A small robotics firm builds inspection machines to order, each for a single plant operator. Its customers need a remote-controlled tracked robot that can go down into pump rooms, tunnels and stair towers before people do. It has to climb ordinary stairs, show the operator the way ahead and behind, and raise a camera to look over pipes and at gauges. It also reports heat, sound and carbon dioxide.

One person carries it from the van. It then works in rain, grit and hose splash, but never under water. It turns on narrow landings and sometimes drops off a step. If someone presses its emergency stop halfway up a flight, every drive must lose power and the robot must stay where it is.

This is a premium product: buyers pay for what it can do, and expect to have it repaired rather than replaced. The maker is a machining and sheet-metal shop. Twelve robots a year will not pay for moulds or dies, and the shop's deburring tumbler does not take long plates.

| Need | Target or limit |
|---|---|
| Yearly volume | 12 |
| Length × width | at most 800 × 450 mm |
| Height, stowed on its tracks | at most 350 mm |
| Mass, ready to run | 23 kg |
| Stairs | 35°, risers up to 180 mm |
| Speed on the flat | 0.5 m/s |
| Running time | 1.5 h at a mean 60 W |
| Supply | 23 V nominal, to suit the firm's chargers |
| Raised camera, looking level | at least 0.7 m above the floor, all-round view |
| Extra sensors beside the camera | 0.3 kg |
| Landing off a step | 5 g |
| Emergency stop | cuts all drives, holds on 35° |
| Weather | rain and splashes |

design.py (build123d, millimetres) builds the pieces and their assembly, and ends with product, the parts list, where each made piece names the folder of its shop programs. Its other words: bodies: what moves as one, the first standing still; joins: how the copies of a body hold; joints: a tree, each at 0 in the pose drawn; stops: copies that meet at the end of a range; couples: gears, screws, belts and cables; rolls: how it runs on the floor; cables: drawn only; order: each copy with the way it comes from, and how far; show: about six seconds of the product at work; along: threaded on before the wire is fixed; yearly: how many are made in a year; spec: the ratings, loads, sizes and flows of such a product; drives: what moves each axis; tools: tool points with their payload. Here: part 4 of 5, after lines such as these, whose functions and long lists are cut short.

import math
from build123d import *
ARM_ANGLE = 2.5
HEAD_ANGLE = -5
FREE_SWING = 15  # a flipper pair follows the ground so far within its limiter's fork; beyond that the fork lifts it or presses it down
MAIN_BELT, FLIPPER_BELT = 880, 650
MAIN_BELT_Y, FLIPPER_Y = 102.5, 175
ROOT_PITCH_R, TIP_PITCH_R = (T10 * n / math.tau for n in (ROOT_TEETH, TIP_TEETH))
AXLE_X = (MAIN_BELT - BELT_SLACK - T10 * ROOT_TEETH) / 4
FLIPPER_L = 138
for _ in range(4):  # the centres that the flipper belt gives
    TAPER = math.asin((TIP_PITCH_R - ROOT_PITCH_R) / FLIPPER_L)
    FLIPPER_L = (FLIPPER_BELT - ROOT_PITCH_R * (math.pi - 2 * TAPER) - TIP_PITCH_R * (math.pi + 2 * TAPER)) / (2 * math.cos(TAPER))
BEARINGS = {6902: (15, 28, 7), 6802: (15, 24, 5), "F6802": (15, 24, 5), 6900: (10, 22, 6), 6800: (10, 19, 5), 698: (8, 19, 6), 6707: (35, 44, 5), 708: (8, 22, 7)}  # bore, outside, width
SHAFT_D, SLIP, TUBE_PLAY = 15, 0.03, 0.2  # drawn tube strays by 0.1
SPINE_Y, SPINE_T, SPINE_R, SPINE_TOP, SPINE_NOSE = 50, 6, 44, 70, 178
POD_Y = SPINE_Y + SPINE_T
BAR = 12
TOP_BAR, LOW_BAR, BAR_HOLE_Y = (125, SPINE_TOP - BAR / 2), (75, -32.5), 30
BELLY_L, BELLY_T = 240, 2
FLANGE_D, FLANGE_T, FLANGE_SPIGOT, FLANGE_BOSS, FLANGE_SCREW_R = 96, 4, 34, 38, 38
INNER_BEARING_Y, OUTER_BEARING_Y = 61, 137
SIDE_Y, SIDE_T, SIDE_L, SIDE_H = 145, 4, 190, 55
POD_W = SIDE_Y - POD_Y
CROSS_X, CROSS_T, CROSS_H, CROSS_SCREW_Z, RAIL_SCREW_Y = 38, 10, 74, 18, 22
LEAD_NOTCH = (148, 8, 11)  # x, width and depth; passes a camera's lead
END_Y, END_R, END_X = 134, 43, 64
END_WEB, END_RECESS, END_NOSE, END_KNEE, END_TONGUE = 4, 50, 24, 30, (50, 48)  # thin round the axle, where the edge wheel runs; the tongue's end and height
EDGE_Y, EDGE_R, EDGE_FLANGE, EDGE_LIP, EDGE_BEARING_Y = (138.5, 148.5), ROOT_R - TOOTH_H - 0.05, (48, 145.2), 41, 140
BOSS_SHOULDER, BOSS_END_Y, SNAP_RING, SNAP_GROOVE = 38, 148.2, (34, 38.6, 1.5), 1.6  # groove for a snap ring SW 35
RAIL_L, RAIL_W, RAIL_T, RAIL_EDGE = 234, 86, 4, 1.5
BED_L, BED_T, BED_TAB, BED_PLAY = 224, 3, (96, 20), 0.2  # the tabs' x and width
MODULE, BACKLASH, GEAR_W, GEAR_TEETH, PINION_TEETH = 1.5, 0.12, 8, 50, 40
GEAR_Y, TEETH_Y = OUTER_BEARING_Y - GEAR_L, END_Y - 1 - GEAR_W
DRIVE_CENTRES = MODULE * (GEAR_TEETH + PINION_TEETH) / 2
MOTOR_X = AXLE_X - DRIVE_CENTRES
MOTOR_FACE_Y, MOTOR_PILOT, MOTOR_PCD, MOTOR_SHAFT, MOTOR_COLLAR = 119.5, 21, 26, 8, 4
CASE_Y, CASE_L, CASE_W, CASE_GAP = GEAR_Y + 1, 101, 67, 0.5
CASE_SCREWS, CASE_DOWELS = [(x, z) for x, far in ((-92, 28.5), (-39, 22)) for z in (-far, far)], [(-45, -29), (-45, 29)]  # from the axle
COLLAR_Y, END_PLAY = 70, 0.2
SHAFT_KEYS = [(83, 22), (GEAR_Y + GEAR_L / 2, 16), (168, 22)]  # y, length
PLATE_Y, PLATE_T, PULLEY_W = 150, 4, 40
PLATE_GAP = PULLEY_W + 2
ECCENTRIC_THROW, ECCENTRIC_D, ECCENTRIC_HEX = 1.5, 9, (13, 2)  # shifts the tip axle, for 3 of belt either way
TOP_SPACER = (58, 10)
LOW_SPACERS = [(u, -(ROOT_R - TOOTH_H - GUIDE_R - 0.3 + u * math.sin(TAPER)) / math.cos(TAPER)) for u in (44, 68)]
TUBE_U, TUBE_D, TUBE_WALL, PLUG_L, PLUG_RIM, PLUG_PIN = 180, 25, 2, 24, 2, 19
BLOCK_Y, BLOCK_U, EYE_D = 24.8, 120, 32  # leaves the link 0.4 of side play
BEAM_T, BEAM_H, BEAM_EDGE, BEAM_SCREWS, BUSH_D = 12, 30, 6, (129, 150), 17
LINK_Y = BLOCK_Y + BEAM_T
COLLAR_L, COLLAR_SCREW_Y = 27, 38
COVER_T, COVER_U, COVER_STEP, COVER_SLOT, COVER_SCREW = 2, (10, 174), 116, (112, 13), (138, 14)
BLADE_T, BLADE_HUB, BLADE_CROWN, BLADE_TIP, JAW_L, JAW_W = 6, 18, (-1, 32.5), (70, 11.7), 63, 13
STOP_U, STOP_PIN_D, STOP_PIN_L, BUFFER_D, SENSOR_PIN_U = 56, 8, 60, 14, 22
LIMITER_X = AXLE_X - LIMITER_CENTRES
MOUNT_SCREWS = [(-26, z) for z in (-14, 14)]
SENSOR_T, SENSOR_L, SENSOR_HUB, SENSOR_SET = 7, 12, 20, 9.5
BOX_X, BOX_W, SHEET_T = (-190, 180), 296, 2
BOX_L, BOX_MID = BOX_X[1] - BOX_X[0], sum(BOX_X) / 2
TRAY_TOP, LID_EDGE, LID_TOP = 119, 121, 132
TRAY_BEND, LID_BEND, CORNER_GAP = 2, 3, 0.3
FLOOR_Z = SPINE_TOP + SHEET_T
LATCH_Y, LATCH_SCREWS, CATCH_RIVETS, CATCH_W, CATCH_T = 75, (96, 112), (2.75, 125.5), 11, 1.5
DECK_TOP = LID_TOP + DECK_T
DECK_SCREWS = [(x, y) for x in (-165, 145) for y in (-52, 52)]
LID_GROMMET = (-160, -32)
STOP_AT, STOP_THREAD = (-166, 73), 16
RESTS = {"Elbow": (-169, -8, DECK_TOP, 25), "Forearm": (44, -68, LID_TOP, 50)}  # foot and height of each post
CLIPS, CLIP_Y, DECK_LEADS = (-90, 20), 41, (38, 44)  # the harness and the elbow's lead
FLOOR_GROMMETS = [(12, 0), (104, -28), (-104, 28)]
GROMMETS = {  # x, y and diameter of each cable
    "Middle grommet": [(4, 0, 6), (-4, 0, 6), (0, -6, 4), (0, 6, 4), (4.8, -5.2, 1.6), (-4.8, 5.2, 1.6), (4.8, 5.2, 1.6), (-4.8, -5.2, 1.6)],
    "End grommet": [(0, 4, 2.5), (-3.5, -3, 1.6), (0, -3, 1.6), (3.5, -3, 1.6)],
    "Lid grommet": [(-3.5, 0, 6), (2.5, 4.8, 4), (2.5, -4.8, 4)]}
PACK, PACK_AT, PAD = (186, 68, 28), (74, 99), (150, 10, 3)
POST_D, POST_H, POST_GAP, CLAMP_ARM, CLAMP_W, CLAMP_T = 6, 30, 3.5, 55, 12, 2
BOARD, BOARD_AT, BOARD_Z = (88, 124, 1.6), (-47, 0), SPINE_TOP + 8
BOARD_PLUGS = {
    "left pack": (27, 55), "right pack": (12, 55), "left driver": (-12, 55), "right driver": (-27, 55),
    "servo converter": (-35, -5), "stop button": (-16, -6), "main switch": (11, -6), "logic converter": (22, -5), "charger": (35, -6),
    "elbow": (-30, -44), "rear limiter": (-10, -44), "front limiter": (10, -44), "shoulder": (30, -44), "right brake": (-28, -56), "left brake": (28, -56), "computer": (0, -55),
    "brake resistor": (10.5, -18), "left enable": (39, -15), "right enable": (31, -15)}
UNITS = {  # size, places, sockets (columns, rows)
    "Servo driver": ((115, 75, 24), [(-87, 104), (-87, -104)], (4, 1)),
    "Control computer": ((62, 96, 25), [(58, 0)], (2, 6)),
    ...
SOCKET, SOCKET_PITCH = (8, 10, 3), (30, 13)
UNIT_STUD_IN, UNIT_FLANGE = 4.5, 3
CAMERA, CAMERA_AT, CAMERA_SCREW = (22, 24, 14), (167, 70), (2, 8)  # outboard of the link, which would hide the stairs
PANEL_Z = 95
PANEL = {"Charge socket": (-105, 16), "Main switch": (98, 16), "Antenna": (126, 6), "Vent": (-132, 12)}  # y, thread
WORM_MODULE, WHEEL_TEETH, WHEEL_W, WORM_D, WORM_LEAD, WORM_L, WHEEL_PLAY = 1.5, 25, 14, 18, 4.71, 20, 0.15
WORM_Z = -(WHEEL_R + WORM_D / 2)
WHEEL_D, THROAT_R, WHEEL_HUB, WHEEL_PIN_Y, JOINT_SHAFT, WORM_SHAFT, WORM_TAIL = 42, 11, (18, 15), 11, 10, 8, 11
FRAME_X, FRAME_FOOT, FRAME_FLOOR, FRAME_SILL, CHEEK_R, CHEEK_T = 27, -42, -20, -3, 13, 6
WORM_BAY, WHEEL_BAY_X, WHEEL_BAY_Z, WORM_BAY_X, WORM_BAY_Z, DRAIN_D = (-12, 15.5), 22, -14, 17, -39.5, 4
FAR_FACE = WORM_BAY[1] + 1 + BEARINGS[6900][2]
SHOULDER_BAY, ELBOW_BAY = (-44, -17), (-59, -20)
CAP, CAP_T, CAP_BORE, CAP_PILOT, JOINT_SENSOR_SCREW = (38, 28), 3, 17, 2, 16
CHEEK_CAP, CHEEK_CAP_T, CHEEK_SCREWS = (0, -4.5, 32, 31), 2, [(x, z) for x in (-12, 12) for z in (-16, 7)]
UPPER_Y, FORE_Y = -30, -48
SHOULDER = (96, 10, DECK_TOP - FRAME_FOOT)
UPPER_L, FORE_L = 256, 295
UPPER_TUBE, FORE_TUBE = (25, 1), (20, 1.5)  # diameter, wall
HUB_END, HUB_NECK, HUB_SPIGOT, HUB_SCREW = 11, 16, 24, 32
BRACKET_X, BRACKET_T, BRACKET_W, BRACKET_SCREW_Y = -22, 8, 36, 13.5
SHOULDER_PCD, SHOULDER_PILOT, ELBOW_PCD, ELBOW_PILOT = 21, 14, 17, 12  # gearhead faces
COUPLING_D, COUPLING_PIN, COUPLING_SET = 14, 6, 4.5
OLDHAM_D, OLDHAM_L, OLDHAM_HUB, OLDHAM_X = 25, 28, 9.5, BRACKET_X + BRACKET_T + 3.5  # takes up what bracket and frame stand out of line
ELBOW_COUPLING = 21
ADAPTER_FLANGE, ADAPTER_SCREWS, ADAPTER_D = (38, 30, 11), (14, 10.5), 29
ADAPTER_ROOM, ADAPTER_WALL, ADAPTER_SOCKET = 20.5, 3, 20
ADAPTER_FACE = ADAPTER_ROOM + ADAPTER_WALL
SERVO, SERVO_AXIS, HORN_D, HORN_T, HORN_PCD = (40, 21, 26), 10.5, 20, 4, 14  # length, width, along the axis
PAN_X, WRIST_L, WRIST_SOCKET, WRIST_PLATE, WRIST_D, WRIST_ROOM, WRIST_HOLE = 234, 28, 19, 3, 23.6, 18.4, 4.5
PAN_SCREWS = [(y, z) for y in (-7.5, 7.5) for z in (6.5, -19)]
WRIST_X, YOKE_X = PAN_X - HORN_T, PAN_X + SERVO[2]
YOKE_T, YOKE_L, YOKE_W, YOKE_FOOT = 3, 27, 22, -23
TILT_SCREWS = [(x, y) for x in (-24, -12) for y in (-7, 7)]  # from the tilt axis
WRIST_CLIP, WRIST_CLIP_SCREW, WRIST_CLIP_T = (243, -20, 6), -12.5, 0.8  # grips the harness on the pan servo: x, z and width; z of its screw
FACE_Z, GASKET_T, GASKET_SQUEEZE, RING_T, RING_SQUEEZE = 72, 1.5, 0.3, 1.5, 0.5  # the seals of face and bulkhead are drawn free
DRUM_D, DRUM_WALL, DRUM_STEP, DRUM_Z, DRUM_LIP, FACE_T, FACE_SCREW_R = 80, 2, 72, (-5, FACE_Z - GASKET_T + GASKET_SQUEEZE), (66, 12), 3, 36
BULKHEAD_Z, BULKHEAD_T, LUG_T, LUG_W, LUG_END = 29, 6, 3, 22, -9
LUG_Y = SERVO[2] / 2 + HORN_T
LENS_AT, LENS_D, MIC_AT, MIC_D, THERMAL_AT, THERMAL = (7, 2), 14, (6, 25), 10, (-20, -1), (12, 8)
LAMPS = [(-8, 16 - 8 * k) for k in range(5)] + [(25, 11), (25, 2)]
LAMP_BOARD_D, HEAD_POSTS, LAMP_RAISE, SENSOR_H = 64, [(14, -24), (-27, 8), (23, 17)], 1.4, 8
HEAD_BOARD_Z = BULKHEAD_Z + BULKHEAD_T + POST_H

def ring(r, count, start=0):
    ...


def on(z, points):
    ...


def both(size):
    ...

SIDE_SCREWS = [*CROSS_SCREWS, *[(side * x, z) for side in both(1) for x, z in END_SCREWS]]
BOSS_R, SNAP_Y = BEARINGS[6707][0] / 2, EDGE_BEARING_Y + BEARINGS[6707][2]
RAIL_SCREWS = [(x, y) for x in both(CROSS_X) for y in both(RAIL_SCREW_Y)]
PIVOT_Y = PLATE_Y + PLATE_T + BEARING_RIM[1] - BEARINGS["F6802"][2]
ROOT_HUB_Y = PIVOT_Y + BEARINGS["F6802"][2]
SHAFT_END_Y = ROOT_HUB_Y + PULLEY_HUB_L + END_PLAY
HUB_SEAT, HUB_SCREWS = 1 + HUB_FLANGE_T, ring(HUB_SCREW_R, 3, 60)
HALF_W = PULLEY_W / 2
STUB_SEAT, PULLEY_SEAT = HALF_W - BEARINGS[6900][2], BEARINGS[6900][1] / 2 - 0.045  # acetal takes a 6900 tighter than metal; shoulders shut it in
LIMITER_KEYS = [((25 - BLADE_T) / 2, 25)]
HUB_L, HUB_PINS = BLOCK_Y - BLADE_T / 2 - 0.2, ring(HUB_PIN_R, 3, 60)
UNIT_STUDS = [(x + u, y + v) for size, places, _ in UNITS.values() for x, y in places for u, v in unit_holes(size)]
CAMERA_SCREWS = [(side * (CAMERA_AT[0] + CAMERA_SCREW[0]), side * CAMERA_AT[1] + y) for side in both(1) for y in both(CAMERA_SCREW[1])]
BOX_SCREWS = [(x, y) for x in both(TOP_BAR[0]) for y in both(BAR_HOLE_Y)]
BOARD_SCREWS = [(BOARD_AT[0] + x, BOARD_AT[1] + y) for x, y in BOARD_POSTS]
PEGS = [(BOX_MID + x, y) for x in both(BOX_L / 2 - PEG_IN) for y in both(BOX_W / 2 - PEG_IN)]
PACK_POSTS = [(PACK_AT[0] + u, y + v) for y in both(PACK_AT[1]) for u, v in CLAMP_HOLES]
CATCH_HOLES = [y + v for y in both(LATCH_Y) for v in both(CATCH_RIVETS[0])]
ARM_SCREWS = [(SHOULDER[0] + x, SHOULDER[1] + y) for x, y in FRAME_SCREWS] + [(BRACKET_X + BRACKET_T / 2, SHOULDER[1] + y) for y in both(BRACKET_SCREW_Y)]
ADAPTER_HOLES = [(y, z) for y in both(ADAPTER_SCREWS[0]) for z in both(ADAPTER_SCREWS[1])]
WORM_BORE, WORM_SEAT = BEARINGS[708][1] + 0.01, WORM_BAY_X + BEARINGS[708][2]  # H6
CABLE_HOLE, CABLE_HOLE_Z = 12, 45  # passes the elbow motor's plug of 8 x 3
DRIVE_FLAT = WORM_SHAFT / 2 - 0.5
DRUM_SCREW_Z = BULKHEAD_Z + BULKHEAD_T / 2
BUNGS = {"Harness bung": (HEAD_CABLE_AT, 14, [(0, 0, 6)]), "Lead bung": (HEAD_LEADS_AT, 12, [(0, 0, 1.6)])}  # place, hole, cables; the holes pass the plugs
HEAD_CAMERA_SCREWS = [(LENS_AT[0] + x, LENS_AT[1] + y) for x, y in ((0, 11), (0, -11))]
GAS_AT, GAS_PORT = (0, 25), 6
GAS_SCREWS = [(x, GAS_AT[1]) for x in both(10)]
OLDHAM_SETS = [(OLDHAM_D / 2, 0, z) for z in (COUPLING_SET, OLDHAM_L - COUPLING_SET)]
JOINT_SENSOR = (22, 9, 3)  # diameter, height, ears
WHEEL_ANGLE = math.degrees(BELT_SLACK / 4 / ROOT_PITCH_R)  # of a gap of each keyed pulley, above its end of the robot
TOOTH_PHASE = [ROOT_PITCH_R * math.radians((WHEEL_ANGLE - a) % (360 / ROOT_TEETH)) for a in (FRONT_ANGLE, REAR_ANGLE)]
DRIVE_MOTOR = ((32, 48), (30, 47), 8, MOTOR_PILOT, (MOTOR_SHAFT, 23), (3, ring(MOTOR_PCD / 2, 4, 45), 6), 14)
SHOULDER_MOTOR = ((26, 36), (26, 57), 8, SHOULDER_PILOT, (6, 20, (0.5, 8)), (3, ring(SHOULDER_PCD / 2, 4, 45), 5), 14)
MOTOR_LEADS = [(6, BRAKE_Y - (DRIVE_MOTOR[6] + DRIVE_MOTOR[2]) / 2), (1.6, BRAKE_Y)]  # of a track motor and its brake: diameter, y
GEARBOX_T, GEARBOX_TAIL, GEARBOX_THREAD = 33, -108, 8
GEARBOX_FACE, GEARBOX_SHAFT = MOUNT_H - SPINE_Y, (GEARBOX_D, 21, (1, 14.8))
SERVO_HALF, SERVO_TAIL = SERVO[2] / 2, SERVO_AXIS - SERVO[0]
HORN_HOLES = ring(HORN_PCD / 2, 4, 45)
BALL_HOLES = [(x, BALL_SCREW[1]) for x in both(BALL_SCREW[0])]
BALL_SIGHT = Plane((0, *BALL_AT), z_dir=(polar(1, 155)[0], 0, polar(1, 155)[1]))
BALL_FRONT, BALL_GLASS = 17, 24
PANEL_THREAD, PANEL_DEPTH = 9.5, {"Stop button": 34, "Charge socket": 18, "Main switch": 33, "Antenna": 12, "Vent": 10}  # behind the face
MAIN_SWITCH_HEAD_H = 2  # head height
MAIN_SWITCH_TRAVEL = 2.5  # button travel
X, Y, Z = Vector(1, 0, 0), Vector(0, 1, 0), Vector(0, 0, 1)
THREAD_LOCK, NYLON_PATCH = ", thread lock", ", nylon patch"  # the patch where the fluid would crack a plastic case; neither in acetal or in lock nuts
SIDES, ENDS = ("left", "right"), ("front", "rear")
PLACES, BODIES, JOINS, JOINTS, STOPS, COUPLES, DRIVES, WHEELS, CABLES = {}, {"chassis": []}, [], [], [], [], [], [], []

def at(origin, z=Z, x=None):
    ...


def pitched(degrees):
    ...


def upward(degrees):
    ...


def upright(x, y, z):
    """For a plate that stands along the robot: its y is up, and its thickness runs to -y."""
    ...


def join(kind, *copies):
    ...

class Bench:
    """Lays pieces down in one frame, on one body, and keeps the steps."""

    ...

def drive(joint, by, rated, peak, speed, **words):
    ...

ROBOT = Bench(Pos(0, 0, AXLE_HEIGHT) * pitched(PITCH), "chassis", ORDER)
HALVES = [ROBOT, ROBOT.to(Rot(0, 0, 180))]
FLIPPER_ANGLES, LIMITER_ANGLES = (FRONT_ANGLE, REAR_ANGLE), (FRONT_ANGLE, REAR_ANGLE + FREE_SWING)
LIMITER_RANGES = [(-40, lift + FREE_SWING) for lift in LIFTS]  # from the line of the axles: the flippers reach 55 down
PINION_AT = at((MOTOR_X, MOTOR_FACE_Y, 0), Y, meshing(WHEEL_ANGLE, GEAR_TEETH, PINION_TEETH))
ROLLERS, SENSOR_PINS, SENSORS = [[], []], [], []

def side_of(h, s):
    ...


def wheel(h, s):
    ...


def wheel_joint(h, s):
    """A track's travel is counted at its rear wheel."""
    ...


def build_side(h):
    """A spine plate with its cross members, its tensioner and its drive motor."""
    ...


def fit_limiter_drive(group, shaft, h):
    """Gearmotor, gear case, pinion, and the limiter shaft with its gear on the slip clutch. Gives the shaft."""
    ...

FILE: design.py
def build_link(h):
    """The central link on its limiter shaft, with that shaft's drive, the blade, two angle sensors and the cross tube."""
    end, limiter, flipper = ENDS[h], f"{ENDS[h]} limiter", f"{ENDS[h]} flipper"
    group = HALVES[h].to(Pos(AXLE_X, 0, 0)).aside(f"{end} link")
    shaft, link = group.to(pitched(LIMITER_ANGLES[h]), limiter), group.to(pitched(FLIPPER_ANGLES[h]), flipper)
    along = lambda y: at((0, y, 0), Y, X)
    axle = fit_limiter_drive(group, shaft, h)

    def beam(s):
        bench = link.aside(f"{end} beam {s + 2}")
        bar = bench.put("Link beam", at((0, s * BLOCK_Y, 0), s * Y, X))
        join("press", bar, bench.put("Link bush", at((0, s * LINK_Y, 0), s * Y), s * Y, 20))
        return bench, bar

    def lock_hub(y):
        group.to(body=limiter).screws("Set screw M3x3", [(0, y, SHAFT_D / 2 + 3)], Z)

    near, bar = beam(-1)
    sensor, _ = near.step([near.copy("Angle sensor", along(-BLOCK_Y)), group.copy("Angle sensor hub", at((0, 0.2 - BLOCK_Y, 0), Y, Z), limiter)], Y, 20)  # reads the free swing
    near.pin("Spring pin 3x12", (SENSOR_PIN_U, -BLOCK_Y, 0), Y, bar, sensor)
    link.step([near.name], Y, 100)
    lock_hub(0.2 - BLOCK_Y + SENSOR_SET)
    shaft.put("Blade spacer", along(0.2 - BLOCK_Y + SENSOR_L), Y, 75)
    shaft.put(f"Key 5x5x{LIMITER_KEYS[0][1]}", along(LIMITER_KEYS[0][0]), X, 10)
    fork = shaft.aside(f"{end} blade")
    blade = fork.put("Limiter blade", upright(0, BLADE_T / 2, 0))
    hub = fork.put("Blade hub", along(BLADE_T / 2), Y, 10)
    for u, v in HUB_PINS:
        fork.pin("Spring pin 4x16", (u, 8 - BLADE_T / 2, v), -Y, blade, hub)
    shaft.step([fork.name], Y, 70)
    far, bar = beam(1)
    pin = far.put("Stop pin", along(0) * Pos(STOP_U, 0, -STOP_PIN_L / 2), -Y, 20)
    buffer = far.put("Stop buffer", along(-10) * Pos(STOP_U, 0, 0), -Y, 50)
    join("press", pin, bar, buffer)
    far.put("Link block", upright(0, 0, 0), -Y, 20)
    far.screws("Cap screw M5x16", [(u, LINK_Y - 6, 0) for u in BEAM_SCREWS], Y)
    link.step([far.name], Y, 100)
    link.screws("Cap screw M5x16", [(u, 6 - LINK_Y, 0) for u in BEAM_SCREWS], -Y)
    SENSORS.append(group.copy("Angle sensor", at((0, SPINE_Y - 0.2, 0), -Y, -X)))
    group.step([SENSORS[h], group.copy("Angle sensor hub", at((0, SPINE_Y, 0), -Y, Z), limiter)], Y, 25)  # reads the limiter, behind its clutch
    lock_hub(SPINE_Y - SENSOR_SET)
    link.put("Link cover", Pos(0, 0, BEAM_H / 2), Z, 50)
    link.screws("Button screw M3x8", [(COVER_SCREW[0], y, BEAM_H / 2 + COVER_T) for y in both(COVER_SCREW[1])], Z)
    tie = link.to(Pos(TUBE_U, 0, 0))
    tube = tie.put("Cross tube", upright(0, 0, 0), Y, 190)
    for s in both(1):
        tie.put("Link collar", at((0, s * BLOCK_Y, 0), s * Y, -s * X), s * Y, 130)
        tie.screws("Sunk screw M4x40", [(0, s * COLLAR_SCREW_Y, EYE_D / 2)], Z, lock="")
        tie.put("Lock nut M4", at((0, s * COLLAR_SCREW_Y, -EYE_D / 2), -Z), -Z, 12)
        plug = tie.put("Tube plug", at((0, s * PLATE_Y, 0), -s * Y, X), s * Y, 30)
        tie.pin("Spring pin 3x24", (0, s * (PLATE_Y - PLUG_PIN), 0), Z, plug, tube)
    swing = [LIMITER_ANGLES[h] - FLIPPER_ANGLES[h] - FREE_SWING, LIMITER_ANGLES[h] - FLIPPER_ANGLES[h]]
    group.hinge(limiter, "chassis", limiter, (0, 0, 0), -Y, range=[angle - LIMITER_ANGLES[h] for angle in LIMITER_RANGES[h]], after={flipper: swing[0]})  # the pair hangs on the jaw
    group.hinge(flipper, limiter, flipper, (0, 0, 0), -Y, range=swing, holds_by="load", after={limiter: 40 - LIMITER_ANGLES[h]})
    STOPS.extend({"joint": flipper, "at": angle, "between": [buffer, blade]} for angle in swing)
    return group.name, axle


def shaft_at(s, y=0):
    return at((0, s * y, 0), s * Y, upward(WHEEL_ANGLE))


def fit_flange(h, s, axle):
    b = HALVES[h].to(Pos(AXLE_X, 0, 0))
    unit = b.aside(f"flange {h}{s + 2}")
    flange = unit.put("Bearing flange", at((0, s * SPINE_Y, 0), s * Y, X))
    unit.bearing(6802, shaft_at(s, SPINE_Y), -s * Y, f"{ENDS[h]} limiter", "chassis", axle, flange)
    b.step([unit.name], s * Y, 100)
    b.screws("Sunk screw M4x10", [(x, s * (POD_Y + FLANGE_T), z) for x, z in ring(FLANGE_SCREW_R, 3)], s * Y)
    return flange


def fit_wheel_shaft(h, s, flange):
    """A live shaft; the left front and the right rear one will carry a gear."""
    b, out, body = HALVES[h].to(Pos(AXLE_X, 0, 0), wheel(h, s)), s * Y, wheel(h, s)
    unit = b.aside(body + " shaft")
    shaft = unit.put("Wheel shaft", shaft_at(s))
    unit.bearing(6902, shaft_at(s, INNER_BEARING_Y), -out, body, "chassis", shaft, flange)
    put_key(unit, s, 0)
    b.step([unit.name], out, 30)
    b.hinge(wheel_joint(h, s), "chassis", body, (0, s * MAIN_BELT_Y, 0), Y if h == 0 else -Y)


def put_key(bench, s, k):
    y, length = SHAFT_KEYS[k]
    bench.put(f"Key 5x5x{length}", shaft_at(s, y), upward(WHEEL_ANGLE), 10)


def hubbed_pulley(steps, h, s, piece, y, nose):
    """A keyed pulley with its hub screwed in. Gives the group and the pulley."""
    b = Bench(HALVES[h].frame * Pos(AXLE_X, 0, 0) * shaft_at(s), wheel(h, s), steps).aside(f"{wheel(h, s)} {piece.lower()}")
    pulley = b.put(piece, Pos(0, 0, y))
    b.put("Pulley hub", Pos(0, 0, nose), -Z, 40)
    b.screws("Sunk screw M4x16", on(nose + 1, HUB_SCREWS), -Z, 30, lock="")
    return b.name, pulley

def close_wheel(h, s):
    b, out, body, spin = HALVES[h].to(Pos(AXLE_X, 0, 0), wheel(h, s)), s * Y, wheel(h, s), f"{SIDES[h]} pinion"
    if s > 0:
        case, face = b.to(body="chassis").aside(f"{SIDES[h]} gear case"), at((0, CASE_Y, 0), Y, X)
        shell = case.put("Gear case", face)
        join("press", shell, case.put("Shaft seal", face, Y, 20))
        for x, z in CASE_DOWELS:
            case.pin("Pin 3x12", (x, END_Y, z), Y, shell)
        put_key(b, s, 1)
        b.step([case.name], Y, 70)
        gear = b.put("Spur gear", shaft_at(s, GEAR_Y), out, 70)
        small = HALVES[h].put("Drive pinion", PINION_AT * Pos(0, 0, MOTOR_COLLAR), Y, 30, spin)
        COUPLES.append({"follows": spin, "drive": wheel_joint(h, s), "ratio": -GEAR_TEETH / PINION_TEETH, "between": [small, gear]})
    else:
        b.put("Long spacer", shaft_at(s, GEAR_Y), out, 70)
    end = b.to(body="chassis").aside(body + " end plate")
    plate = end.put("Drive end plate" if s > 0 else "End plate", at((0, s * END_Y, 0), out, X))
    end.bearing(6902, shaft_at(s, OUTER_BEARING_Y), -out, body, "chassis", None, plate, 20)
    if s > 0:
        end.bearing(698, at((-DRIVE_CENTRES, OUTER_BEARING_Y, 0), Y), -Y, spin, "chassis", None, plate)
    b.step([end.name], out, 60)
    if s > 0:
        b.to(body="chassis").screws("Sunk screw M3x16", [(x, END_Y + END_WEB, z) for x, z in CASE_SCREWS], Y)
    edge = f"{ENDS[h]} {side_of(h, s)} edge wheel"
    unit = b.aside(edge)
    rim = unit.put("Edge wheel", shaft_at(s), body=edge)
    unit.bearing(6707, shaft_at(s, EDGE_BEARING_Y), out, "chassis", edge, None, rim)
    b.step([unit.name], out, 50)
    join("snap", b.put("Snap ring", shaft_at(s, SNAP_Y + SNAP_GROOVE - SNAP_RING[2]), body="chassis", in_place="opened"), plate)
    b.hinge(edge, "chassis", edge, (0, s * EDGE_BEARING_Y, 0), Y if h == 0 else -Y)
    return edge, rim


def fit_flipper(h, s):
    flipper, body, tip, out = f"{ENDS[h]} flipper", wheel(h, s), f"{ENDS[h]} {side_of(h, s)} tip", s * Y
    hub = HALVES[h].to(Pos(AXLE_X, 0, 0), body)
    b = hub.to(pitched(FLIPPER_ANGLES[h]), flipper)
    inner, outer = PLATE_Y + PLATE_T, PLATE_Y + PLATE_T + PLATE_GAP
    across = lambda u, v, y: at((u, s * y, v), out, X)
    posts = [TOP_SPACER, *LOW_SPACERS]

    def screw_plate(bench, y, way):
        bench.screws("Button screw M4x12", [(u, s * y, v) for u, v in posts], way)
        bench.put("Axle eccentric", at((FLIPPER_L, s * y, -ECCENTRIC_THROW), way, Z.cross(way)), way, 10)
        bench.screws("Button screw M4x16", [Vector(FLIPPER_L, s * y, 0) + way * ECCENTRIC_HEX[1]], way)

    hub.put("Pivot spacer", shaft_at(s, OUTER_BEARING_Y + BEARINGS[6902][2]), out, 50)
    frame = b.aside(tip + " frame")
    plate = frame.put("Inner plate", upright(0, max(s * PLATE_Y, s * inner), 0))
    frame.bearing("F6802", across(0, 0, PIVOT_Y), out, body, flipper, None, plate)  # its flange takes the plate's outward load, the cross tube the inward one
    frame.step([*[frame.copy("Flipper spacer", across(u, v, inner)) for u, v in posts], frame.copy("Tip axle", across(FLIPPER_L, 0, inner))], out, 10)
    screw_plate(frame, PLATE_Y, -out)
    frame.put("Guide shoe", at((0, s * FLIPPER_Y, 0), -Y, upward(-math.degrees(TAPER))), out, 50)
    b.step([frame.name], out, 50)
    b.screws("Button screw M6x12", [(TUBE_U, s * inner, 0)], out)
    put_key(hub, s, 2)
    idler = b.aside(tip + " pulleys")
    angle = math.degrees((TOOTH_PHASE[h] - FLIPPER_BELT / 2) / TIP_PITCH_R)
    big = idler.put("Tip pulley", at((FLIPPER_L, s * FLIPPER_Y, 0), Y, upward(angle)), body=tip)
    idler.bearing(6900, across(FLIPPER_L, 0, FLIPPER_Y - HALF_W), -out, flipper, tip, None, big)
    idler.put("Tip spacer", across(FLIPPER_L, 0, FLIPPER_Y - STUB_SEAT), out, 40)
    idler.bearing(6900, across(FLIPPER_L, 0, FLIPPER_Y + STUB_SEAT), out, flipper, tip, None, big)
    group, root = hubbed_pulley(idler.steps, h, s, "Root pulley", FLIPPER_Y, ROOT_HUB_Y)
    idler.step([group], -X, 10)
    belt = idler.put(f"{ENDS[h].title()} flipper belt", upright(0, s * FLIPPER_Y, 0), in_place="wound")
    b.step([idler.name], out, 50)
    hub.put("Washer 6x18", shaft_at(s, SHAFT_END_Y), out, 20)
    hub.screws("Button screw M6x12", [(0, s * (SHAFT_END_Y + 1.6), 0)], out, 30)
    hub.bearing(6900, shaft_at(s, FLIPPER_Y + STUB_SEAT), out, flipper, body, None, root)
    b.put("Shim ring", across(FLIPPER_L, 0, outer - 1), out, 10)
    b.put("Pivot stub", at((0, s * outer, 0), -out), out, 15)
    b.put("Outer plate", upright(0, max(s * outer, s * (outer + PLATE_T)), 0), out, 20)
    screw_plate(b, outer + PLATE_T, out)
    b.screws("Button screw M6x12", [(0, s * (outer + PLATE_T), 0)], out)
    b.hinge(tip, flipper, tip, (FLIPPER_L, s * FLIPPER_Y, 0), Y if h == 0 else -Y)
    COUPLES.append({"follows": tip, "drive": wheel_joint(h, s), "between": [big, root], "belt": belt})


def build_chassis():
    ROBOT.step([build_side(0)])
    bars = [(side * x, z) for side in both(1) for x, z in (TOP_BAR, LOW_BAR)]
    ROBOT.step([ROBOT.copy("Spine bar", at((x, 0, z), Z, Y)) for x, z in bars], -Y)
    ROBOT.screws("Cap screw M5x16", [(x, POD_Y, z) for x, z in bars], Y)
    links = [build_link(h) for h in (0, 1)]
    for name, _ in links[::-1]:
        ROBOT.step([name], -Y, 120)
    ROBOT.step([build_side(1)], -Y, 120)
    ROBOT.screws("Cap screw M5x16", [(x, -POD_Y, z) for x, z in bars], -Y)
    for pair in zip(SENSOR_PINS, SENSORS):
        join("press", *pair)
    corners = [(h, s) for h in (0, 1) for s in (1, -1)]
    flanges = {(h, s): fit_flange(h, s, links[h][1]) for h, s in corners}
    for half in HALVES:
        half.screws("Cap screw M5x16", [(LIMITER_X + x, -POD_Y, z) for x, z in MOUNT_SCREWS], -Y)
    low = LOW_BAR[1] - BAR / 2 - BELLY_T
    ROBOT.put("Belly plate", Pos(0, 0, low), -Z)
    ROBOT.screws("Button screw M5x10", [(x, y, low) for x in both(LOW_BAR[0]) for y in both(BAR_HOLE_Y)], -Z)
    for half in HALVES:
        bed = half.to(Pos(0, POD_Y + POD_W / 2, -CROSS_H / 2 - BED_T))
        bed.put("Rail bed", Location(), -Z)
        bed.put("Slide rail", at((0, 0, 0), -Z, X), -Z)
        bed.screws("Sunk screw M4x14", on(-RAIL_T, RAIL_SCREWS), -Z)
    for corner in corners:
        fit_wheel_shaft(*corner, flanges[corner])
    for h, half in enumerate(HALVES):
        front, rear = (0, 1 - 2 * h), (1, 2 * h - 1)
        loop, pulleys = ROBOT.aside(f"{SIDES[h]} belt"), {}  # an endless belt is laid round its pulleys on the bench, and slides on with them while the rollers are down
        for corner in (front, rear):
            group, pulleys[corner] = hubbed_pulley(loop.steps, *corner, "Main pulley", 0, COLLAR_Y)
            loop.step([group], *((-X, 10) if corner == rear else ()))
        belt = loop.put("Main belt", upright(0, (1 - 2 * h) * MAIN_BELT_Y, 0), in_place="wound")
        half.step([loop.name], Y, 130)
        for corner, other in ((front, rear), (rear, front)):
            edge, rim = close_wheel(*corner)
            COUPLES.append({"follows": edge, "drive": wheel_joint(*other), "between": [rim, pulleys[other]], "belt": belt})
        COUPLES.insert(0, {"follows": wheel_joint(*front), "drive": wheel_joint(*rear), "between": [pulleys[front], pulleys[rear]], "belt": belt})
        COUPLES.extend({"follows": body, "drive": wheel_joint(*rear), "between": [roller, pulleys[rear]], "belt": belt} for body, roller in ROLLERS[h])
        WHEELS.append([wheel_joint(*rear), pulleys[rear]])
        half.put("Side plate", upright(0, SIDE_Y + SIDE_T, 0), Y)
        half.screws("Sunk screw M4x12", [(x, SIDE_Y + SIDE_T, z) for x, z in SIDE_SCREWS], Y)
    for corner in corners:
        fit_flipper(*corner)


def put_pan(bench, piece, seam, place, radius):
    """The tray or the lid, with its four corners sealed."""
    pan, out = bench.put(piece, place), radius + SHEET_T
    for k, (u, v) in enumerate(((1, 1), (-1, 1), (-1, -1), (1, -1))):
        join("glue", pan, bench.put(seam, place * Location((u * (BOX_L / 2 - out), v * (BOX_W / 2 - out), 0), 90 * k), in_place="poured"))
    return pan


def build_box():
    b = ROBOT.aside("box")
    tray = put_pan(b, "Box tray", "Tray corner seam", Pos(BOX_MID, 0, SPINE_TOP), TRAY_BEND)
    for piece, points in (("Board standoff", BOARD_SCREWS), ("Floor stud", UNIT_STUDS + PACK_POSTS)):
        join("press", tray, *b.step([b.copy(piece, Pos(*p)) for p in on(SPINE_TOP, points)], -Z, 15))
    b.step([b.copy("Pack post", Pos(*p)) for p in on(FLOOR_Z, PACK_POSTS)], Z, 12)
    for name, p, angle in zip(("Middle grommet", "End grommet", "End grommet"), on(FLOOR_Z, FLOOR_GROMMETS), (0, 0, 180)):
        join("press", tray, b.put(name, Location(p, angle), Z, 8))
    for name, (y, m) in PANEL.items():
        face = at((BOX_X[0], y, PANEL_Z), -X)
        if name == "Main switch":
            b.step([b.copy("Main switch body", face), b.copy("Main switch button", face, "main switch")], -X, 36)
            JOINTS.append({"name": "main switch", "type": "slide", "on": "chassis", "moves": "main switch", "at": b.point((BOX_X[0] - MAIN_SWITCH_HEAD_H, y, PANEL_Z)), "axis": b.way(X), "range": [0, MAIN_SWITCH_TRAVEL]})
            b.put("Main switch nut", face, X, 36)
        else:
            b.put(name, face, -X, 36)
            b.put(f"Panel nut M{m}", at((BOX_X[0] + SHEET_T, y, PANEL_Z), X), X, 36)
    b.step([b.copy("Drive camera", Rot(0, 0, a) * Pos(*CAMERA_AT, SPINE_TOP)) for a in (0, 180)], -Z, 20)
    b.screws("Button screw M3x6", on(FLOOR_Z, CAMERA_SCREWS), Z)
    for side, x in zip(both(1), BOX_X):
        join("glue", tray, *b.step([b.copy("Lid seat", at((x - side * SHEET_T, y, 0), side * X, Z)) for y in both(LATCH_Y)], -side * X, 10))
    for name, (_, places, _) in UNITS.items():
        b.step([b.copy(name, Pos(*p)) for p in on(FLOOR_Z, places)], Z, 60)
    b.step([b.copy("Lock nut M3", Pos(*p)) for p in on(FLOOR_Z + UNIT_FLANGE, UNIT_STUDS)], Z, 30)
    b.put("Power board", Pos(*BOARD_AT, BOARD_Z), Z, 50)
    b.screws("Button screw M3x6", on(BOARD_Z + BOARD[2], BOARD_SCREWS), Z)
    ROBOT.step([b.name], Z, 60)
    ROBOT.screws("Button screw M5x10", on(FLOOR_Z, BOX_SCREWS), Z)
    ROBOT.step([ROBOT.copy("Battery pack", Pos(PACK_AT[0], y, FLOOR_Z)) for y in both(PACK_AT[1])], Z, 60)
    for side, y in zip(SIDES, both(-PACK_AT[1])):
        clamp = ROBOT.to(Pos(PACK_AT[0], y, FLOOR_Z + POST_H)).aside(f"{side} pack clamp")
        join("glue", clamp.put("Pack clamp"), clamp.put("Pack pad", Location(), -Z, 10))
        ROBOT.step([clamp.name], Z, 30)
    ROBOT.screws("Button screw M3x8", on(FLOOR_Z + POST_H + CLAMP_T, PACK_POSTS), Z)
    join("glue", tray, ROBOT.put("Lid seal", Pos(BOX_MID, 0, 0), Z, 20))


def fit_worm(b, body, tail, up, coupling, turn=0):
    """The worm goes in with its two bearings and its coupling on; shim and cap follow. Gives the worm's bench, the worm and the cap's bench."""
    w = b.to(at((0, 0, WORM_Z), tail, up), body)
    unit = w.aside(body)
    worm = unit.put("Worm")
    unit.bearing(708, Pos(0, 0, -WORM_SEAT), -Z, body, b.body, worm)
    unit.bearing(708, Pos(0, 0, WORM_BAY_X), Z, body, b.body, worm, travel=25)
    sleeve = unit.put(coupling, Location((0, 0, FRAME_X), turn), Z, 20)
    unit.pin("Spring pin 3x12", (0, 0, FRAME_X + COUPLING_PIN), X, sleeve, worm)
    w.step([unit.name], Z, 60)
    w.hinge(body, b.body, body, (0, 0, 0), Z)
    cap = b.to(at((tail.X * FRAME_X, 0, WORM_Z), tail, Y))
    cap.put("Worm shim", Pos(0, 0, WORM_SEAT - FRAME_X), Z, 75)
    cap.put("Bearing cap", Location(), Z, 70)
    return w, worm, cap


def fit_joint(b, frame, link, name, hub, y, way, bay, pin):
    """Worm wheel and arm hub, pinned to their shaft; a sensor reads the magnet on its end."""
    across = lambda y: at((0, y, 0), Y, Z)
    gear = link.put("Worm wheel", across(0), Z, 40)
    arm = link.put(hub, at((0, y, 0), way, Z), Z, 40)
    shaft = link.put(f"{name} shaft", across(0), Y, 100)
    link.pin("Spring pin 4x18", (0, WHEEL_PIN_Y, 0), Z, gear, shaft)
    link.pin(pin, (0, y, 0), Z, arm, shaft)
    for out, face, number, screw in ((-1, bay[0] - CHEEK_T, 6800, "Button screw M4x6" + THREAD_LOCK), (1, FAR_FACE, 6900, "Sensor magnet")):
        link.bearing(number, at((0, face, 0), -out * Y), out * Y, link.body, b.body, shaft, frame)
        link.put("Washer 4x12", at((0, face, 0), out * Y), out * Y, 10)
        link.put(screw, at((0, face + out, 0), out * Y), out * Y, 8)
    b.put("Joint sensor", at((0, FAR_FACE, 0), Y, X), Y, 15)
    b.screws("Cap screw M3x8", [(x, FAR_FACE + JOINT_SENSOR[2], 0) for x in both(JOINT_SENSOR_SCREW)], Y)
    return gear


def fit_tube(link, piece, y, way, d):
    tube = link.put(piece, at(Vector(0, y, 0) + way * HUB_NECK, way, Z), way, 30)
    for side in both(1):
        link.screws("Button screw M3x8", [Vector(0, y, side * d / 2) + way * HUB_SCREW], side * Z)
    return tube


def build_head(fore):
    wrist = fore.to(Pos(0, FORE_Y, 0))
    unit, pan_at = wrist.aside("wrist"), at((PAN_X + SERVO_HALF, 0, 0), -X, Z)
    yoke = unit.to(body="yoke")
    bracket = unit.put("Wrist bracket", at((WRIST_X, 0, 0), -X, -Y))
    servo = unit.step([unit.copy("Pan servo horn", pan_at), yoke.copy("Pan servo", pan_at)], X, 20)
    unit.screws("Cap screw M2x6", [(WRIST_X - WRIST_PLATE, y, z) for y, z in HORN_HOLES], -X, 30)
    wrist.hinge("head pan", "forearm", "yoke", (PAN_X, 0, 0), X, range=[-15, 345], after={"elbow": 45})  # a whole turn; at 180 the head of the upright mast tilts forward
    drive("head pan", servo, 0.7, 2, 60)
    yoke.put("Wrist clip", at((WRIST_CLIP[0], -SERVO[1] / 2, WRIST_CLIP[1]), -Y, Z), -Y, 10)
    yoke.screws("Cap screw M2x5", [(WRIST_CLIP[0], -SERVO[1] / 2 - 2 * WRIST_CLIP_T, WRIST_CLIP_SCREW)], -Y, lock=NYLON_PATCH)
    yoke.put("Tilt yoke", at((YOKE_X, 0, 0), X, Y), X, 20)
    yoke.screws("Cap screw M2x6", [(YOKE_X + YOKE_T, y, z) for y, z in PAN_SCREWS], X)
    sight = Pos(FORE_L, 0, 0) * pitched(HEAD_ANGLE)
    servo = yoke.step([yoke.copy("Tilt servo", at((FORE_L, 0, 0), Y, X)), yoke.copy("Tilt servo horns", sight * at((0, 0, 0), Y, X), "head")], Z, 30)
    yoke.screws("Cap screw M2x6", [(FORE_L + x, y, -SERVO[1] / 2 - YOKE_T) for x, y in TILT_SCREWS], -Z)
    # From the upright mast the head looks from 80 up to 20 down; tilted lower than -10, the ball camera would meet the wrist
    wrist.hinge("head tilt", "yoke", "head", (FORE_L, 0, 0), -Y, range=[-10 - HEAD_ANGLE, 110 - HEAD_ANGLE], after={"elbow": 45})
    drive("head tilt", servo, 0.7, 2, 60)
    head, top = unit.to(sight * at((0, 0, 0), X, Y), "head"), BULKHEAD_Z + BULKHEAD_T
    core = head.aside("sensors")
    bulkhead = core.put("Head bulkhead")
    core.put("Bulkhead seal", Pos(0, 0, top), Z, 10)
    join("press", bulkhead, core.put("Gas membrane", at((*GAS_AT, BULKHEAD_Z), -Z), -Z, 35))
    for name, (place, _, _) in BUNGS.items():
        join("press", bulkhead, core.put(name, Pos(*place, BULKHEAD_Z), Z, 10))
    core.put("Head camera", Pos(0, 0, top), Z, 10)
    core.put("Gas sensor", Pos(0, 0, top), Z, 10)
    core.screws("Cap screw M2x10", on(BULKHEAD_Z, HEAD_CAMERA_SCREWS + GAS_SCREWS), -Z, lock=NYLON_PATCH)
    core.step([core.copy("Head post", Pos(*p, top)) for p in HEAD_POSTS], Z, 10)
    core.screws("Button screw M3x12", on(BULKHEAD_Z, HEAD_POSTS), -Z, lock=NYLON_PATCH)
    join("glue", *core.step([core.copy("Ball camera", Location()), core.copy("Ball camera glass", BALL_SIGHT.offset(BALL_FRONT - 2).location)], -Y, 40))
    core.screws("Cap screw M2x10", on(top, BALL_HOLES), Z, lock=NYLON_PATCH)
    lamps, face = core.aside("lamps"), HEAD_BOARD_Z + BOARD[2]
    board = lamps.put("Head board", Pos(0, 0, HEAD_BOARD_Z))
    leaded = [("Microphone", (*MIC_AT, face)), ("Thermal sensor", (*THERMAL_AT, face)), *[("Lamp", p) for p in on(face + LAMP_RAISE, LAMPS)]]
    join("solder", board, *lamps.step([lamps.copy(piece, Pos(*p)) for piece, p in leaded], Z, 10))
    core.step([lamps.name], Z, 20)
    core.screws("Button screw M3x6", on(face, HEAD_POSTS), Z)
    head.step([core.name], Z, 70)
    for side in both(1):
        head.screws("Cap screw M2x6", [(side * (LUG_Y + 0.05 + LUG_T), y, z) for y, z in HORN_HOLES], side * X)
    head.put("Head drum", Location(), Z, 90)
    for x, y in ring(DRUM_D / 2, 4, 45):
        head.screws("Button screw M3x10", [(x, y, DRUM_SCREW_Z)], Vector(x, y).normalized(), lock="")
    front = head.aside("face")
    join("glue", front.put("Head face", Pos(0, 0, FACE_Z)), front.put("Face gasket", Pos(0, 0, FACE_Z - GASKET_T), -Z, 10))
    head.step([front.name], Z, 20)
    head.screws("Button screw M3x10", on(FACE_Z + FACE_T, ring(FACE_SCREW_R, 4)), Z, lock="")
    wrist.step([unit.name], X, 30)
    wrist.pin("Spring pin 3x24", (WRIST_X - WRIST_L + WRIST_SOCKET / 2, 0, 0), Z, bracket, "Forearm tube-1")
    join("glue", bracket, "Forearm tube-1")  # takes the play out of the socket
    return head


def build_arm():
    top = ROBOT.aside("lid and arm")
    lid = put_pan(top, "Box lid", "Lid corner seam", at((BOX_MID, 0, LID_TOP), -Z, X), LID_BEND)
    join("press", lid, top.put("Lid grommet", Pos(*LID_GROMMET, LID_TOP), Z, 8))
    join("press", lid, *top.step([top.copy("Floor stud", at(p, -Z)) for p in on(LID_TOP, PEGS)], Z, 15))
    top.step([top.copy("Lid peg", at(p, -Z)) for p in on(LID_TOP - SHEET_T, PEGS)], -Z, 15)
    out = LID_BEND + SHEET_T
    join("glue", lid, *top.step([top.copy("Lid trim", Pos(BOX_MID, 0, 0) * Rot(0, 0, a) * Pos(0, BOX_W / 2 - out, LID_TOP - out)) for a in (0, 180)], Z, 15))
    for side, x in zip(both(1), BOX_X):
        top.step([top.copy("Catch plate", at((x, y, 0), side * X, Z)) for y in both(LATCH_Y)], side * X, 10)
        top.screws("Rivet 2x3.5", [(x + side * CATCH_T, y, CATCH_RIVETS[1]) for y in CATCH_HOLES], side * X, 10, lock="")
    deck, under = top.put("Arm plate", at((0, 0, DECK_TOP), -Z, X), Z, 20), LID_TOP - SHEET_T - 1
    top.screws("Button screw M4x12", on(DECK_TOP, DECK_SCREWS), Z)
    top.step([top.copy("Sealing washer", Pos(*p)) for p in on(under, DECK_SCREWS)], -Z, 10)
    top.step([top.copy("Lock nut M4", at(p, -Z)) for p in on(under, DECK_SCREWS)], -Z, 10)
    top.put("Stop button", Pos(*STOP_AT, LID_TOP), Z, 40)  # turned round, the lid would set it on a pack and stay open
    top.put(f"Panel nut M{STOP_THREAD}", at((*STOP_AT, LID_TOP - SHEET_T), -Z), -Z, 40)
    join("glue", deck, *top.step([top.copy("Cable clip", Pos(x, CLIP_Y, DECK_TOP)) for x in CLIPS], Z, 10))
    rests = {}
    for name, (x, y, z, high) in RESTS.items():
        top.put(f"{name} rest post", Pos(x, y, z), Z, 10)
        top.put("Sealing washer", Pos(x, y, under), -Z, 10)
        top.screws("Button screw M4x12", [(x, y, under)], -Z)
        rests[name] = top.put("Rest buffer", Pos(x, y, z + high), Z, 15)

    group = top.aside("shoulder")
    base = group.to(Pos(*SHOULDER))
    frame = base.put("Shoulder frame")
    spin, worm, cap = fit_worm(base, "shoulder worm", -X, Z.rotate(Axis.X, WORM_ANGLE), "Shoulder drive shaft")
    cap.screws("Cap screw M3x8", on(CAP_T, ADAPTER_HOLES), Z)
    upper = base.to(pitched(-ARM_ANGLE), "upper arm")
    gear = fit_joint(base, frame, upper, "Shoulder", "Upper hub", UPPER_Y, -X, SHOULDER_BAY, "Spring pin 4x24")
    COUPLES.append({"follows": "shoulder worm", "drive": "shoulder", "ratio": -WHEEL_TEETH, "between": [worm, gear]})
    base.hinge("shoulder", "chassis", "upper arm", (0, 0, 0), Y, range=[0, 180], after={"elbow": 150})
    tube = fit_tube(upper, "Upper tube", UPPER_Y, -X, UPPER_TUBE[0])
    upper.put("Tube grommet", at((-HUB_NECK - CABLE_HOLE_Z, UPPER_Y, 0), -X, Z), Y, 8)
    line = (SHOULDER[1], SHOULDER[2] + WORM_Z)
    coupling = top.to(at((OLDHAM_X, *line), X, Y.rotate(Axis.X, WORM_ANGLE)), "shoulder worm")
    top.step([group.name], Z, 30)
    coupling.put("Oldham coupling", Location(), -Z, 15)
    motor_group = top.aside("shoulder drive")
    m = motor_group.to(at((BRACKET_X, *line), X, Y))
    m.put("Motor bracket")
    motor = m.step([m.copy("Shoulder motor", Location()), m.copy("Shoulder motor shaft", Rot(0, 0, WORM_ANGLE), "shoulder worm")], -Z, 30)
    m.screws("Cap screw M3x12", on(BRACKET_T, ring(SHOULDER_PCD / 2, 4, 45)), Z)
    top.step([motor_group.name], -X, 20)
    # At its limit of 1.8 A the gearmotor gives 1.7 N m. Times 25, a greased worm (friction 0.1, 43%) makes 18 of it, and one washed dry (0.19, 29%) still 12
    drive("shoulder", motor, 12, 18, 30, brake=True)
    top.step([top.copy("Sealing washer", Pos(*p)) for p in on(under, ARM_SCREWS)], -Z, 10)
    top.screws("Button screw M4x12", on(under, ARM_SCREWS), -Z)
    flats = (SHOULDER_MOTOR[4][0] / 2 - SHOULDER_MOTOR[4][2][0], DRIVE_FLAT)
    coupling.screws("Set screw M4x8", [(flat + 8, 0, z) for flat, (_, _, z) in zip(flats, OLDHAM_SETS)], X)

    upper = Bench(upper.frame, "upper arm", top.steps)
    elbow = upper.to(Pos(-UPPER_L, UPPER_Y, -WORM_Z)).aside("elbow")
    frame = elbow.put("Elbow frame")
    spin, worm, cap = fit_worm(elbow, "elbow worm", X, Z, "Elbow coupling", 180)
    m = cap.to(Pos(0, 0, CAP_T)).aside("elbow drive")
    adapter = m.put("Elbow adapter")
    motor = m.step([m.copy("Elbow motor", at((0, 0, ADAPTER_FACE), -Z, -X)), m.copy("Elbow motor shaft", at((0, 0, ADAPTER_FACE), -Z, -Y), "elbow worm")], Z, 40)
    m.screws("Cap screw M2x6", on(ADAPTER_ROOM, ring(ELBOW_PCD / 2, 3, 90)), -Z, 30)
    elbow.step([m.name], X, 30)
    cap.screws("Cap screw M3x20", on(CAP_T + ADAPTER_FLANGE[2], ADAPTER_HOLES), Z)
    spin.screws("Set screw M3x5", [(-1.5 - 5, 0, FRAME_X + ELBOW_COUPLING - COUPLING_SET)], -X, 15)
    drive("elbow", motor, 5, 10, 30, brake=True)  # 0.92 N m at 1 A: 10 greased, 6.6 dry
    fore = elbow.to(body="forearm")
    gear = fit_joint(elbow, frame, fore, "Elbow", "Forearm hub", FORE_Y, X, ELBOW_BAY, "Spring pin 4x20")
    cheek = ELBOW_BAY[0] - CHEEK_T
    elbow.put("Cheek cap", upright(0, cheek, 0), -Y, 10)
    elbow.screws("Cap screw M3x6", [(x, cheek - CHEEK_CAP_T, z) for x, z in CHEEK_SCREWS], -Y)
    COUPLES.append({"follows": "elbow worm", "drive": "elbow", "ratio": -WHEEL_TEETH, "between": [worm, gear]})
    elbow.hinge("elbow", "upper arm", "forearm", (0, 0, 0), -Y, range=[0, 180])
    fore_tube = fit_tube(fore, "Forearm tube", FORE_Y, X, FORE_TUBE[0])
    STOPS.extend([{"joint": "shoulder", "at": 0, "between": [frame, rests["Elbow"]]}, {"joint": "elbow", "at": 0, "between": [fore_tube, rests["Forearm"]]}])
    upper.step([elbow.name], -X, 90)
    join("glue", adapter, tube)  # epoxy; the elbow motor comes out through the tube's other end
    socket_x = FRAME_X + CAP_T + ADAPTER_FACE + ADAPTER_SOCKET / 2 - UPPER_L
    for y, z in ring(ADAPTER_D / 2, 4, 45):  # these carry the elbow's peak alone if the epoxy lets go
        upper.screws("Set screw M3x3", [(socket_x, UPPER_Y + y, z)], Vector(0, y, z).normalized())
    fore = Bench(fore.frame, "forearm", top.steps)
    head = build_head(fore)
    for x in UPPER_TIES:
        join("tie", upper.put("Upper cable tie", at((x, UPPER_Y, 0), X, Z), in_place="tied"), tube)
    for x in FORE_TIES:
        join("tie", fore.put("Forearm cable tie", at((x, FORE_Y, 0), X, Y), in_place="tied"), fore_tube)

    ROBOT.step([top.name], Z, 30)
    for side, x in zip(both(1), BOX_X):
        hooked = [ROBOT.way(Z * 2), ROBOT.way(side * X * 15)]
        ROBOT.step([ROBOT.copy("Toggle latch", at((x, y, 0), side * X, Z)) for y in both(LATCH_Y)], path=hooked)
        ROBOT.screws("Button screw M3x8", [(x + side, y, z) for y in both(LATCH_Y) for z in LATCH_SCREWS], side * X)
    return upper, fore, head


UPPER_TIES, FORE_TIES = (-90, -140), (100, 135)  # the last tie stands so far behind the wrist clip that the harness bends gently through the whole turn of the pan
WORM_ANGLE = ARM_ANGLE * WHEEL_TEETH
build_chassis()
build_box()
UPPER, FORE, HEAD = build_arm()


# Cables: each runs straight from corner to corner (bench, point), and bends at four diameters where there is room

def cable(d, corners, finish="black rubber"):
    points, bodies = [Vector(*bench.point(p)) for bench, p in corners], [bench.body for bench, _ in corners]
    legs = [b - a for a, b in zip(points, points[1:])]
    wanted = [0, *(max(4 * d * math.tan(math.radians(a.get_angle(b)) / 2), 1) for a, b in zip(legs, legs[1:])), 0]
    share = [min(1, leg.length / (a + b)) for leg, a, b in zip(legs, wanted, wanted[1:])]
    cut = [0, *(want * min(a, b) for want, a, b in zip(wanted[1:], share, share[1:])), 0]
    through = []
    for k, leg in enumerate(legs):
        way = leg.normalized()
        ends = [(bodies[k], points[k] + way * cut[k]), (bodies[k + 1], points[k + 1] - way * cut[k + 1])]
        if (ends[1][1] - ends[0][1]).length < 1.5:
            ends = [ends[k == len(legs) - 1]]
        through += [[body, [round(v, 2) for v in p], [round(v, 3) for v in way]] for body, p in ends]
    CABLES.append({"d": d, "finish": finish, "through": through})


def via(bench, *points):
    return [(bench, p) for p in points]


LOOM_Z, PLUG_H = 112, 7  # level of the leads under the lid, height of the board's sockets


def plug(name):
    return via(ROBOT, (BOARD_AT[0] + BOARD_PLUGS[name][0], BOARD_AT[1] + BOARD_PLUGS[name][1], BOARD_Z + BOARD[2] + PLUG_H))


def socket(name, column=0, row=0, copy=0):
    size, places, counts = UNITS[name]
    x, y = (p + (k - (n - 1) / 2) * pitch for p, k, n, pitch in zip(places[copy], (column, row), counts, SOCKET_PITCH))
    return via(ROBOT, (x, y, FLOOR_Z + size[2] - SOCKET[2]))


def lifted(end, z):
    return end + via(ROBOT, (*end[-1][1][:2], z))


def loom(d, start, end, finish="black rubber", high=0):
    """A lead that rises from one end, crosses under the lid and comes down on the other."""
    cable(d, lifted(start, LOOM_Z + high) + lifted(end, LOOM_Z + high)[::-1], finish)


def under_floor(k, hole, z):
    x, y, _ = GROMMETS["End grommet" if k else "Middle grommet"][hole]
    turn = -1 if k == 2 else 1
    return via(ROBOT, (FLOOR_GROMMETS[k][0] + turn * x, FLOOR_GROMMETS[k][1] + turn * y, z))

def through_lid(hole, low, high):
    x, y, _ = GROMMETS["Lid grommet"][hole]
    return via(ROBOT, *[(LID_GROMMET[0] + x, LID_GROMMET[1] + y, z) for z in (low, high)])


def behind_panel(name):
    return via(ROBOT, *[(BOX_X[0] + PANEL_DEPTH[name] + x, PANEL[name][0], PANEL_Z) for x in (0, 9)])


def bight(x, y, z):
    """A loop that lies under the lid and lets it be set down beside the robot with its leads on."""
    return via(ROBOT, (x, y + 45, z), (x, y, z), (-100, y, z))


def wire_box():
    computer = lambda column, row: socket("Control computer", column, row)
    for k, (name, s) in enumerate(zip(SIDES, (1, -1))):
        y = s * (PACK_AT[1] - PACK[1] / 2)
        loom(4, via(ROBOT, (6, y, 86), (6, y - 13 * s, 86)), plug(f"{name} pack"), "red rubber")
        loom(4, plug(f"{name} driver"), socket("Servo driver", 0, copy=k), "red rubber", 4)
        loom(3, computer(0, 5 * (1 - k)), socket("Servo driver", 1, copy=k), "grey rubber", 8)
        loom(1.6, plug(f"{name} enable"), socket("Servo driver", 3, copy=k), "yellow rubber", -8)
        loom(3, plug(("logic converter", "servo converter")[k]), socket("Converter", 0, 1, k), "red rubber", -4)
        loom(3, socket("Converter", 0, 0, k) if k == 0 else lifted(socket("Converter", 0, 0, k), 96) + via(ROBOT, (-135, -8, 96)), computer(0, 4 - k), "yellow rubber")
    foot = LID_TOP - PANEL_DEPTH["Stop button"]
    cable(3, via(ROBOT, (*STOP_AT, foot), (*STOP_AT, foot - 12), (-140, 54, foot - 12), (-112, 54, 122), (110, 54, 122), (110, 18, 122)) + lifted(plug("stop button"), 122)[::-1])
    loom(3, behind_panel("Main switch"), plug("main switch"), "red rubber", -4)
    loom(3, behind_panel("Charge socket"), plug("charger"), "red rubber", -4)
    loom(2.5, behind_panel("Antenna"), socket("Wireless adapter", 0, 0), high=12)
    loom(3, socket("Wireless adapter", 0, 1), computer(1, 4), "grey rubber")
    loom(2.5, socket("Inertial unit"), computer(1, 5), "grey rubber", -4)
    loom(4, plug("computer"), computer(0, 1), "grey rubber")
    loom(4, plug("brake resistor"), socket("Brake resistor"), "white rubber", -6)


def wire_chassis():
    for h, half in enumerate(HALVES):
        (_, tail), (_, brake), r = *MOTOR_LEADS, DRIVE_MOTOR[1][0] / 2
        loom(6, via(half, (MOTOR_X, tail, r - 1), (MOTOR_X, tail, 40)) + under_floor(0, h, 40), socket("Servo driver", 2, copy=h), high=8)
        loom(1.6, via(half, (MOTOR_X, brake, r), (MOTOR_X, brake, 48)) + under_floor(0, 6 + h, 48), plug(f"{SIDES[h]} brake"), "red rubber", -6)
        x, y = LIMITER_X + GEARBOX_TAIL, GEARBOX_FACE + GEARBOX_T / 2
        loom(4, via(half, (x, y, 0), (x - 13, y, 0), (x - 13, y, 30)) + under_floor(0, 2 + h, 34), plug(f"{ENDS[h]} limiter"), high=-4)
        y = SPINE_Y - SENSOR_T / 2 - 0.2
        wire = via(half, (AXLE_X, y, BEAM_H / 2 - 0.5), (AXLE_X, y, 26), (112, 28, 26), (50, 28, 26))
        loom(1.6, wire + under_floor(0, 4 + h, 26), plug(f"{ENDS[h]} limiter"), "grey rubber", -8)
        x, y, z = CAMERA_AT[0] - CAMERA[0] / 2, CAMERA_AT[1], SPINE_TOP - CAMERA[2] / 2
        wire = via(half, (x, y, z), (LEAD_NOTCH[0], y, z), (LEAD_NOTCH[0], 34, z), (136, 8, 52))
        loom(2.5, wire + under_floor(1 + h, 0, 52), socket("Control computer", 1, h), high=4)
        link = half.to(Pos(AXLE_X, 0, 0) * pitched(FLIPPER_ANGLES[h]), f"{ENDS[h]} flipper")
        for k, colour in enumerate(("white", "blue", "orange")):
            y = SENSOR_T / 2 - BLOCK_Y + 2 * (1 - k)
            wire = via(link, (0, y, BEAM_H / 2 - 0.5), (0, y, BEAM_H / 2 + 14 - 2 * k)) + via(half, (AXLE_X - 4, y - 2 * k - 2, 58 - 3 * k), (AXLE_X - 24, -31, 30 + 2 * k))  # a bow for the link's swing
            loom(1.6, wire + under_floor(1 + h, 1 + k, 30 + 2 * k), socket("Control computer", 1, 2 + h), f"{colour} rubber", 8 + 2 * k)
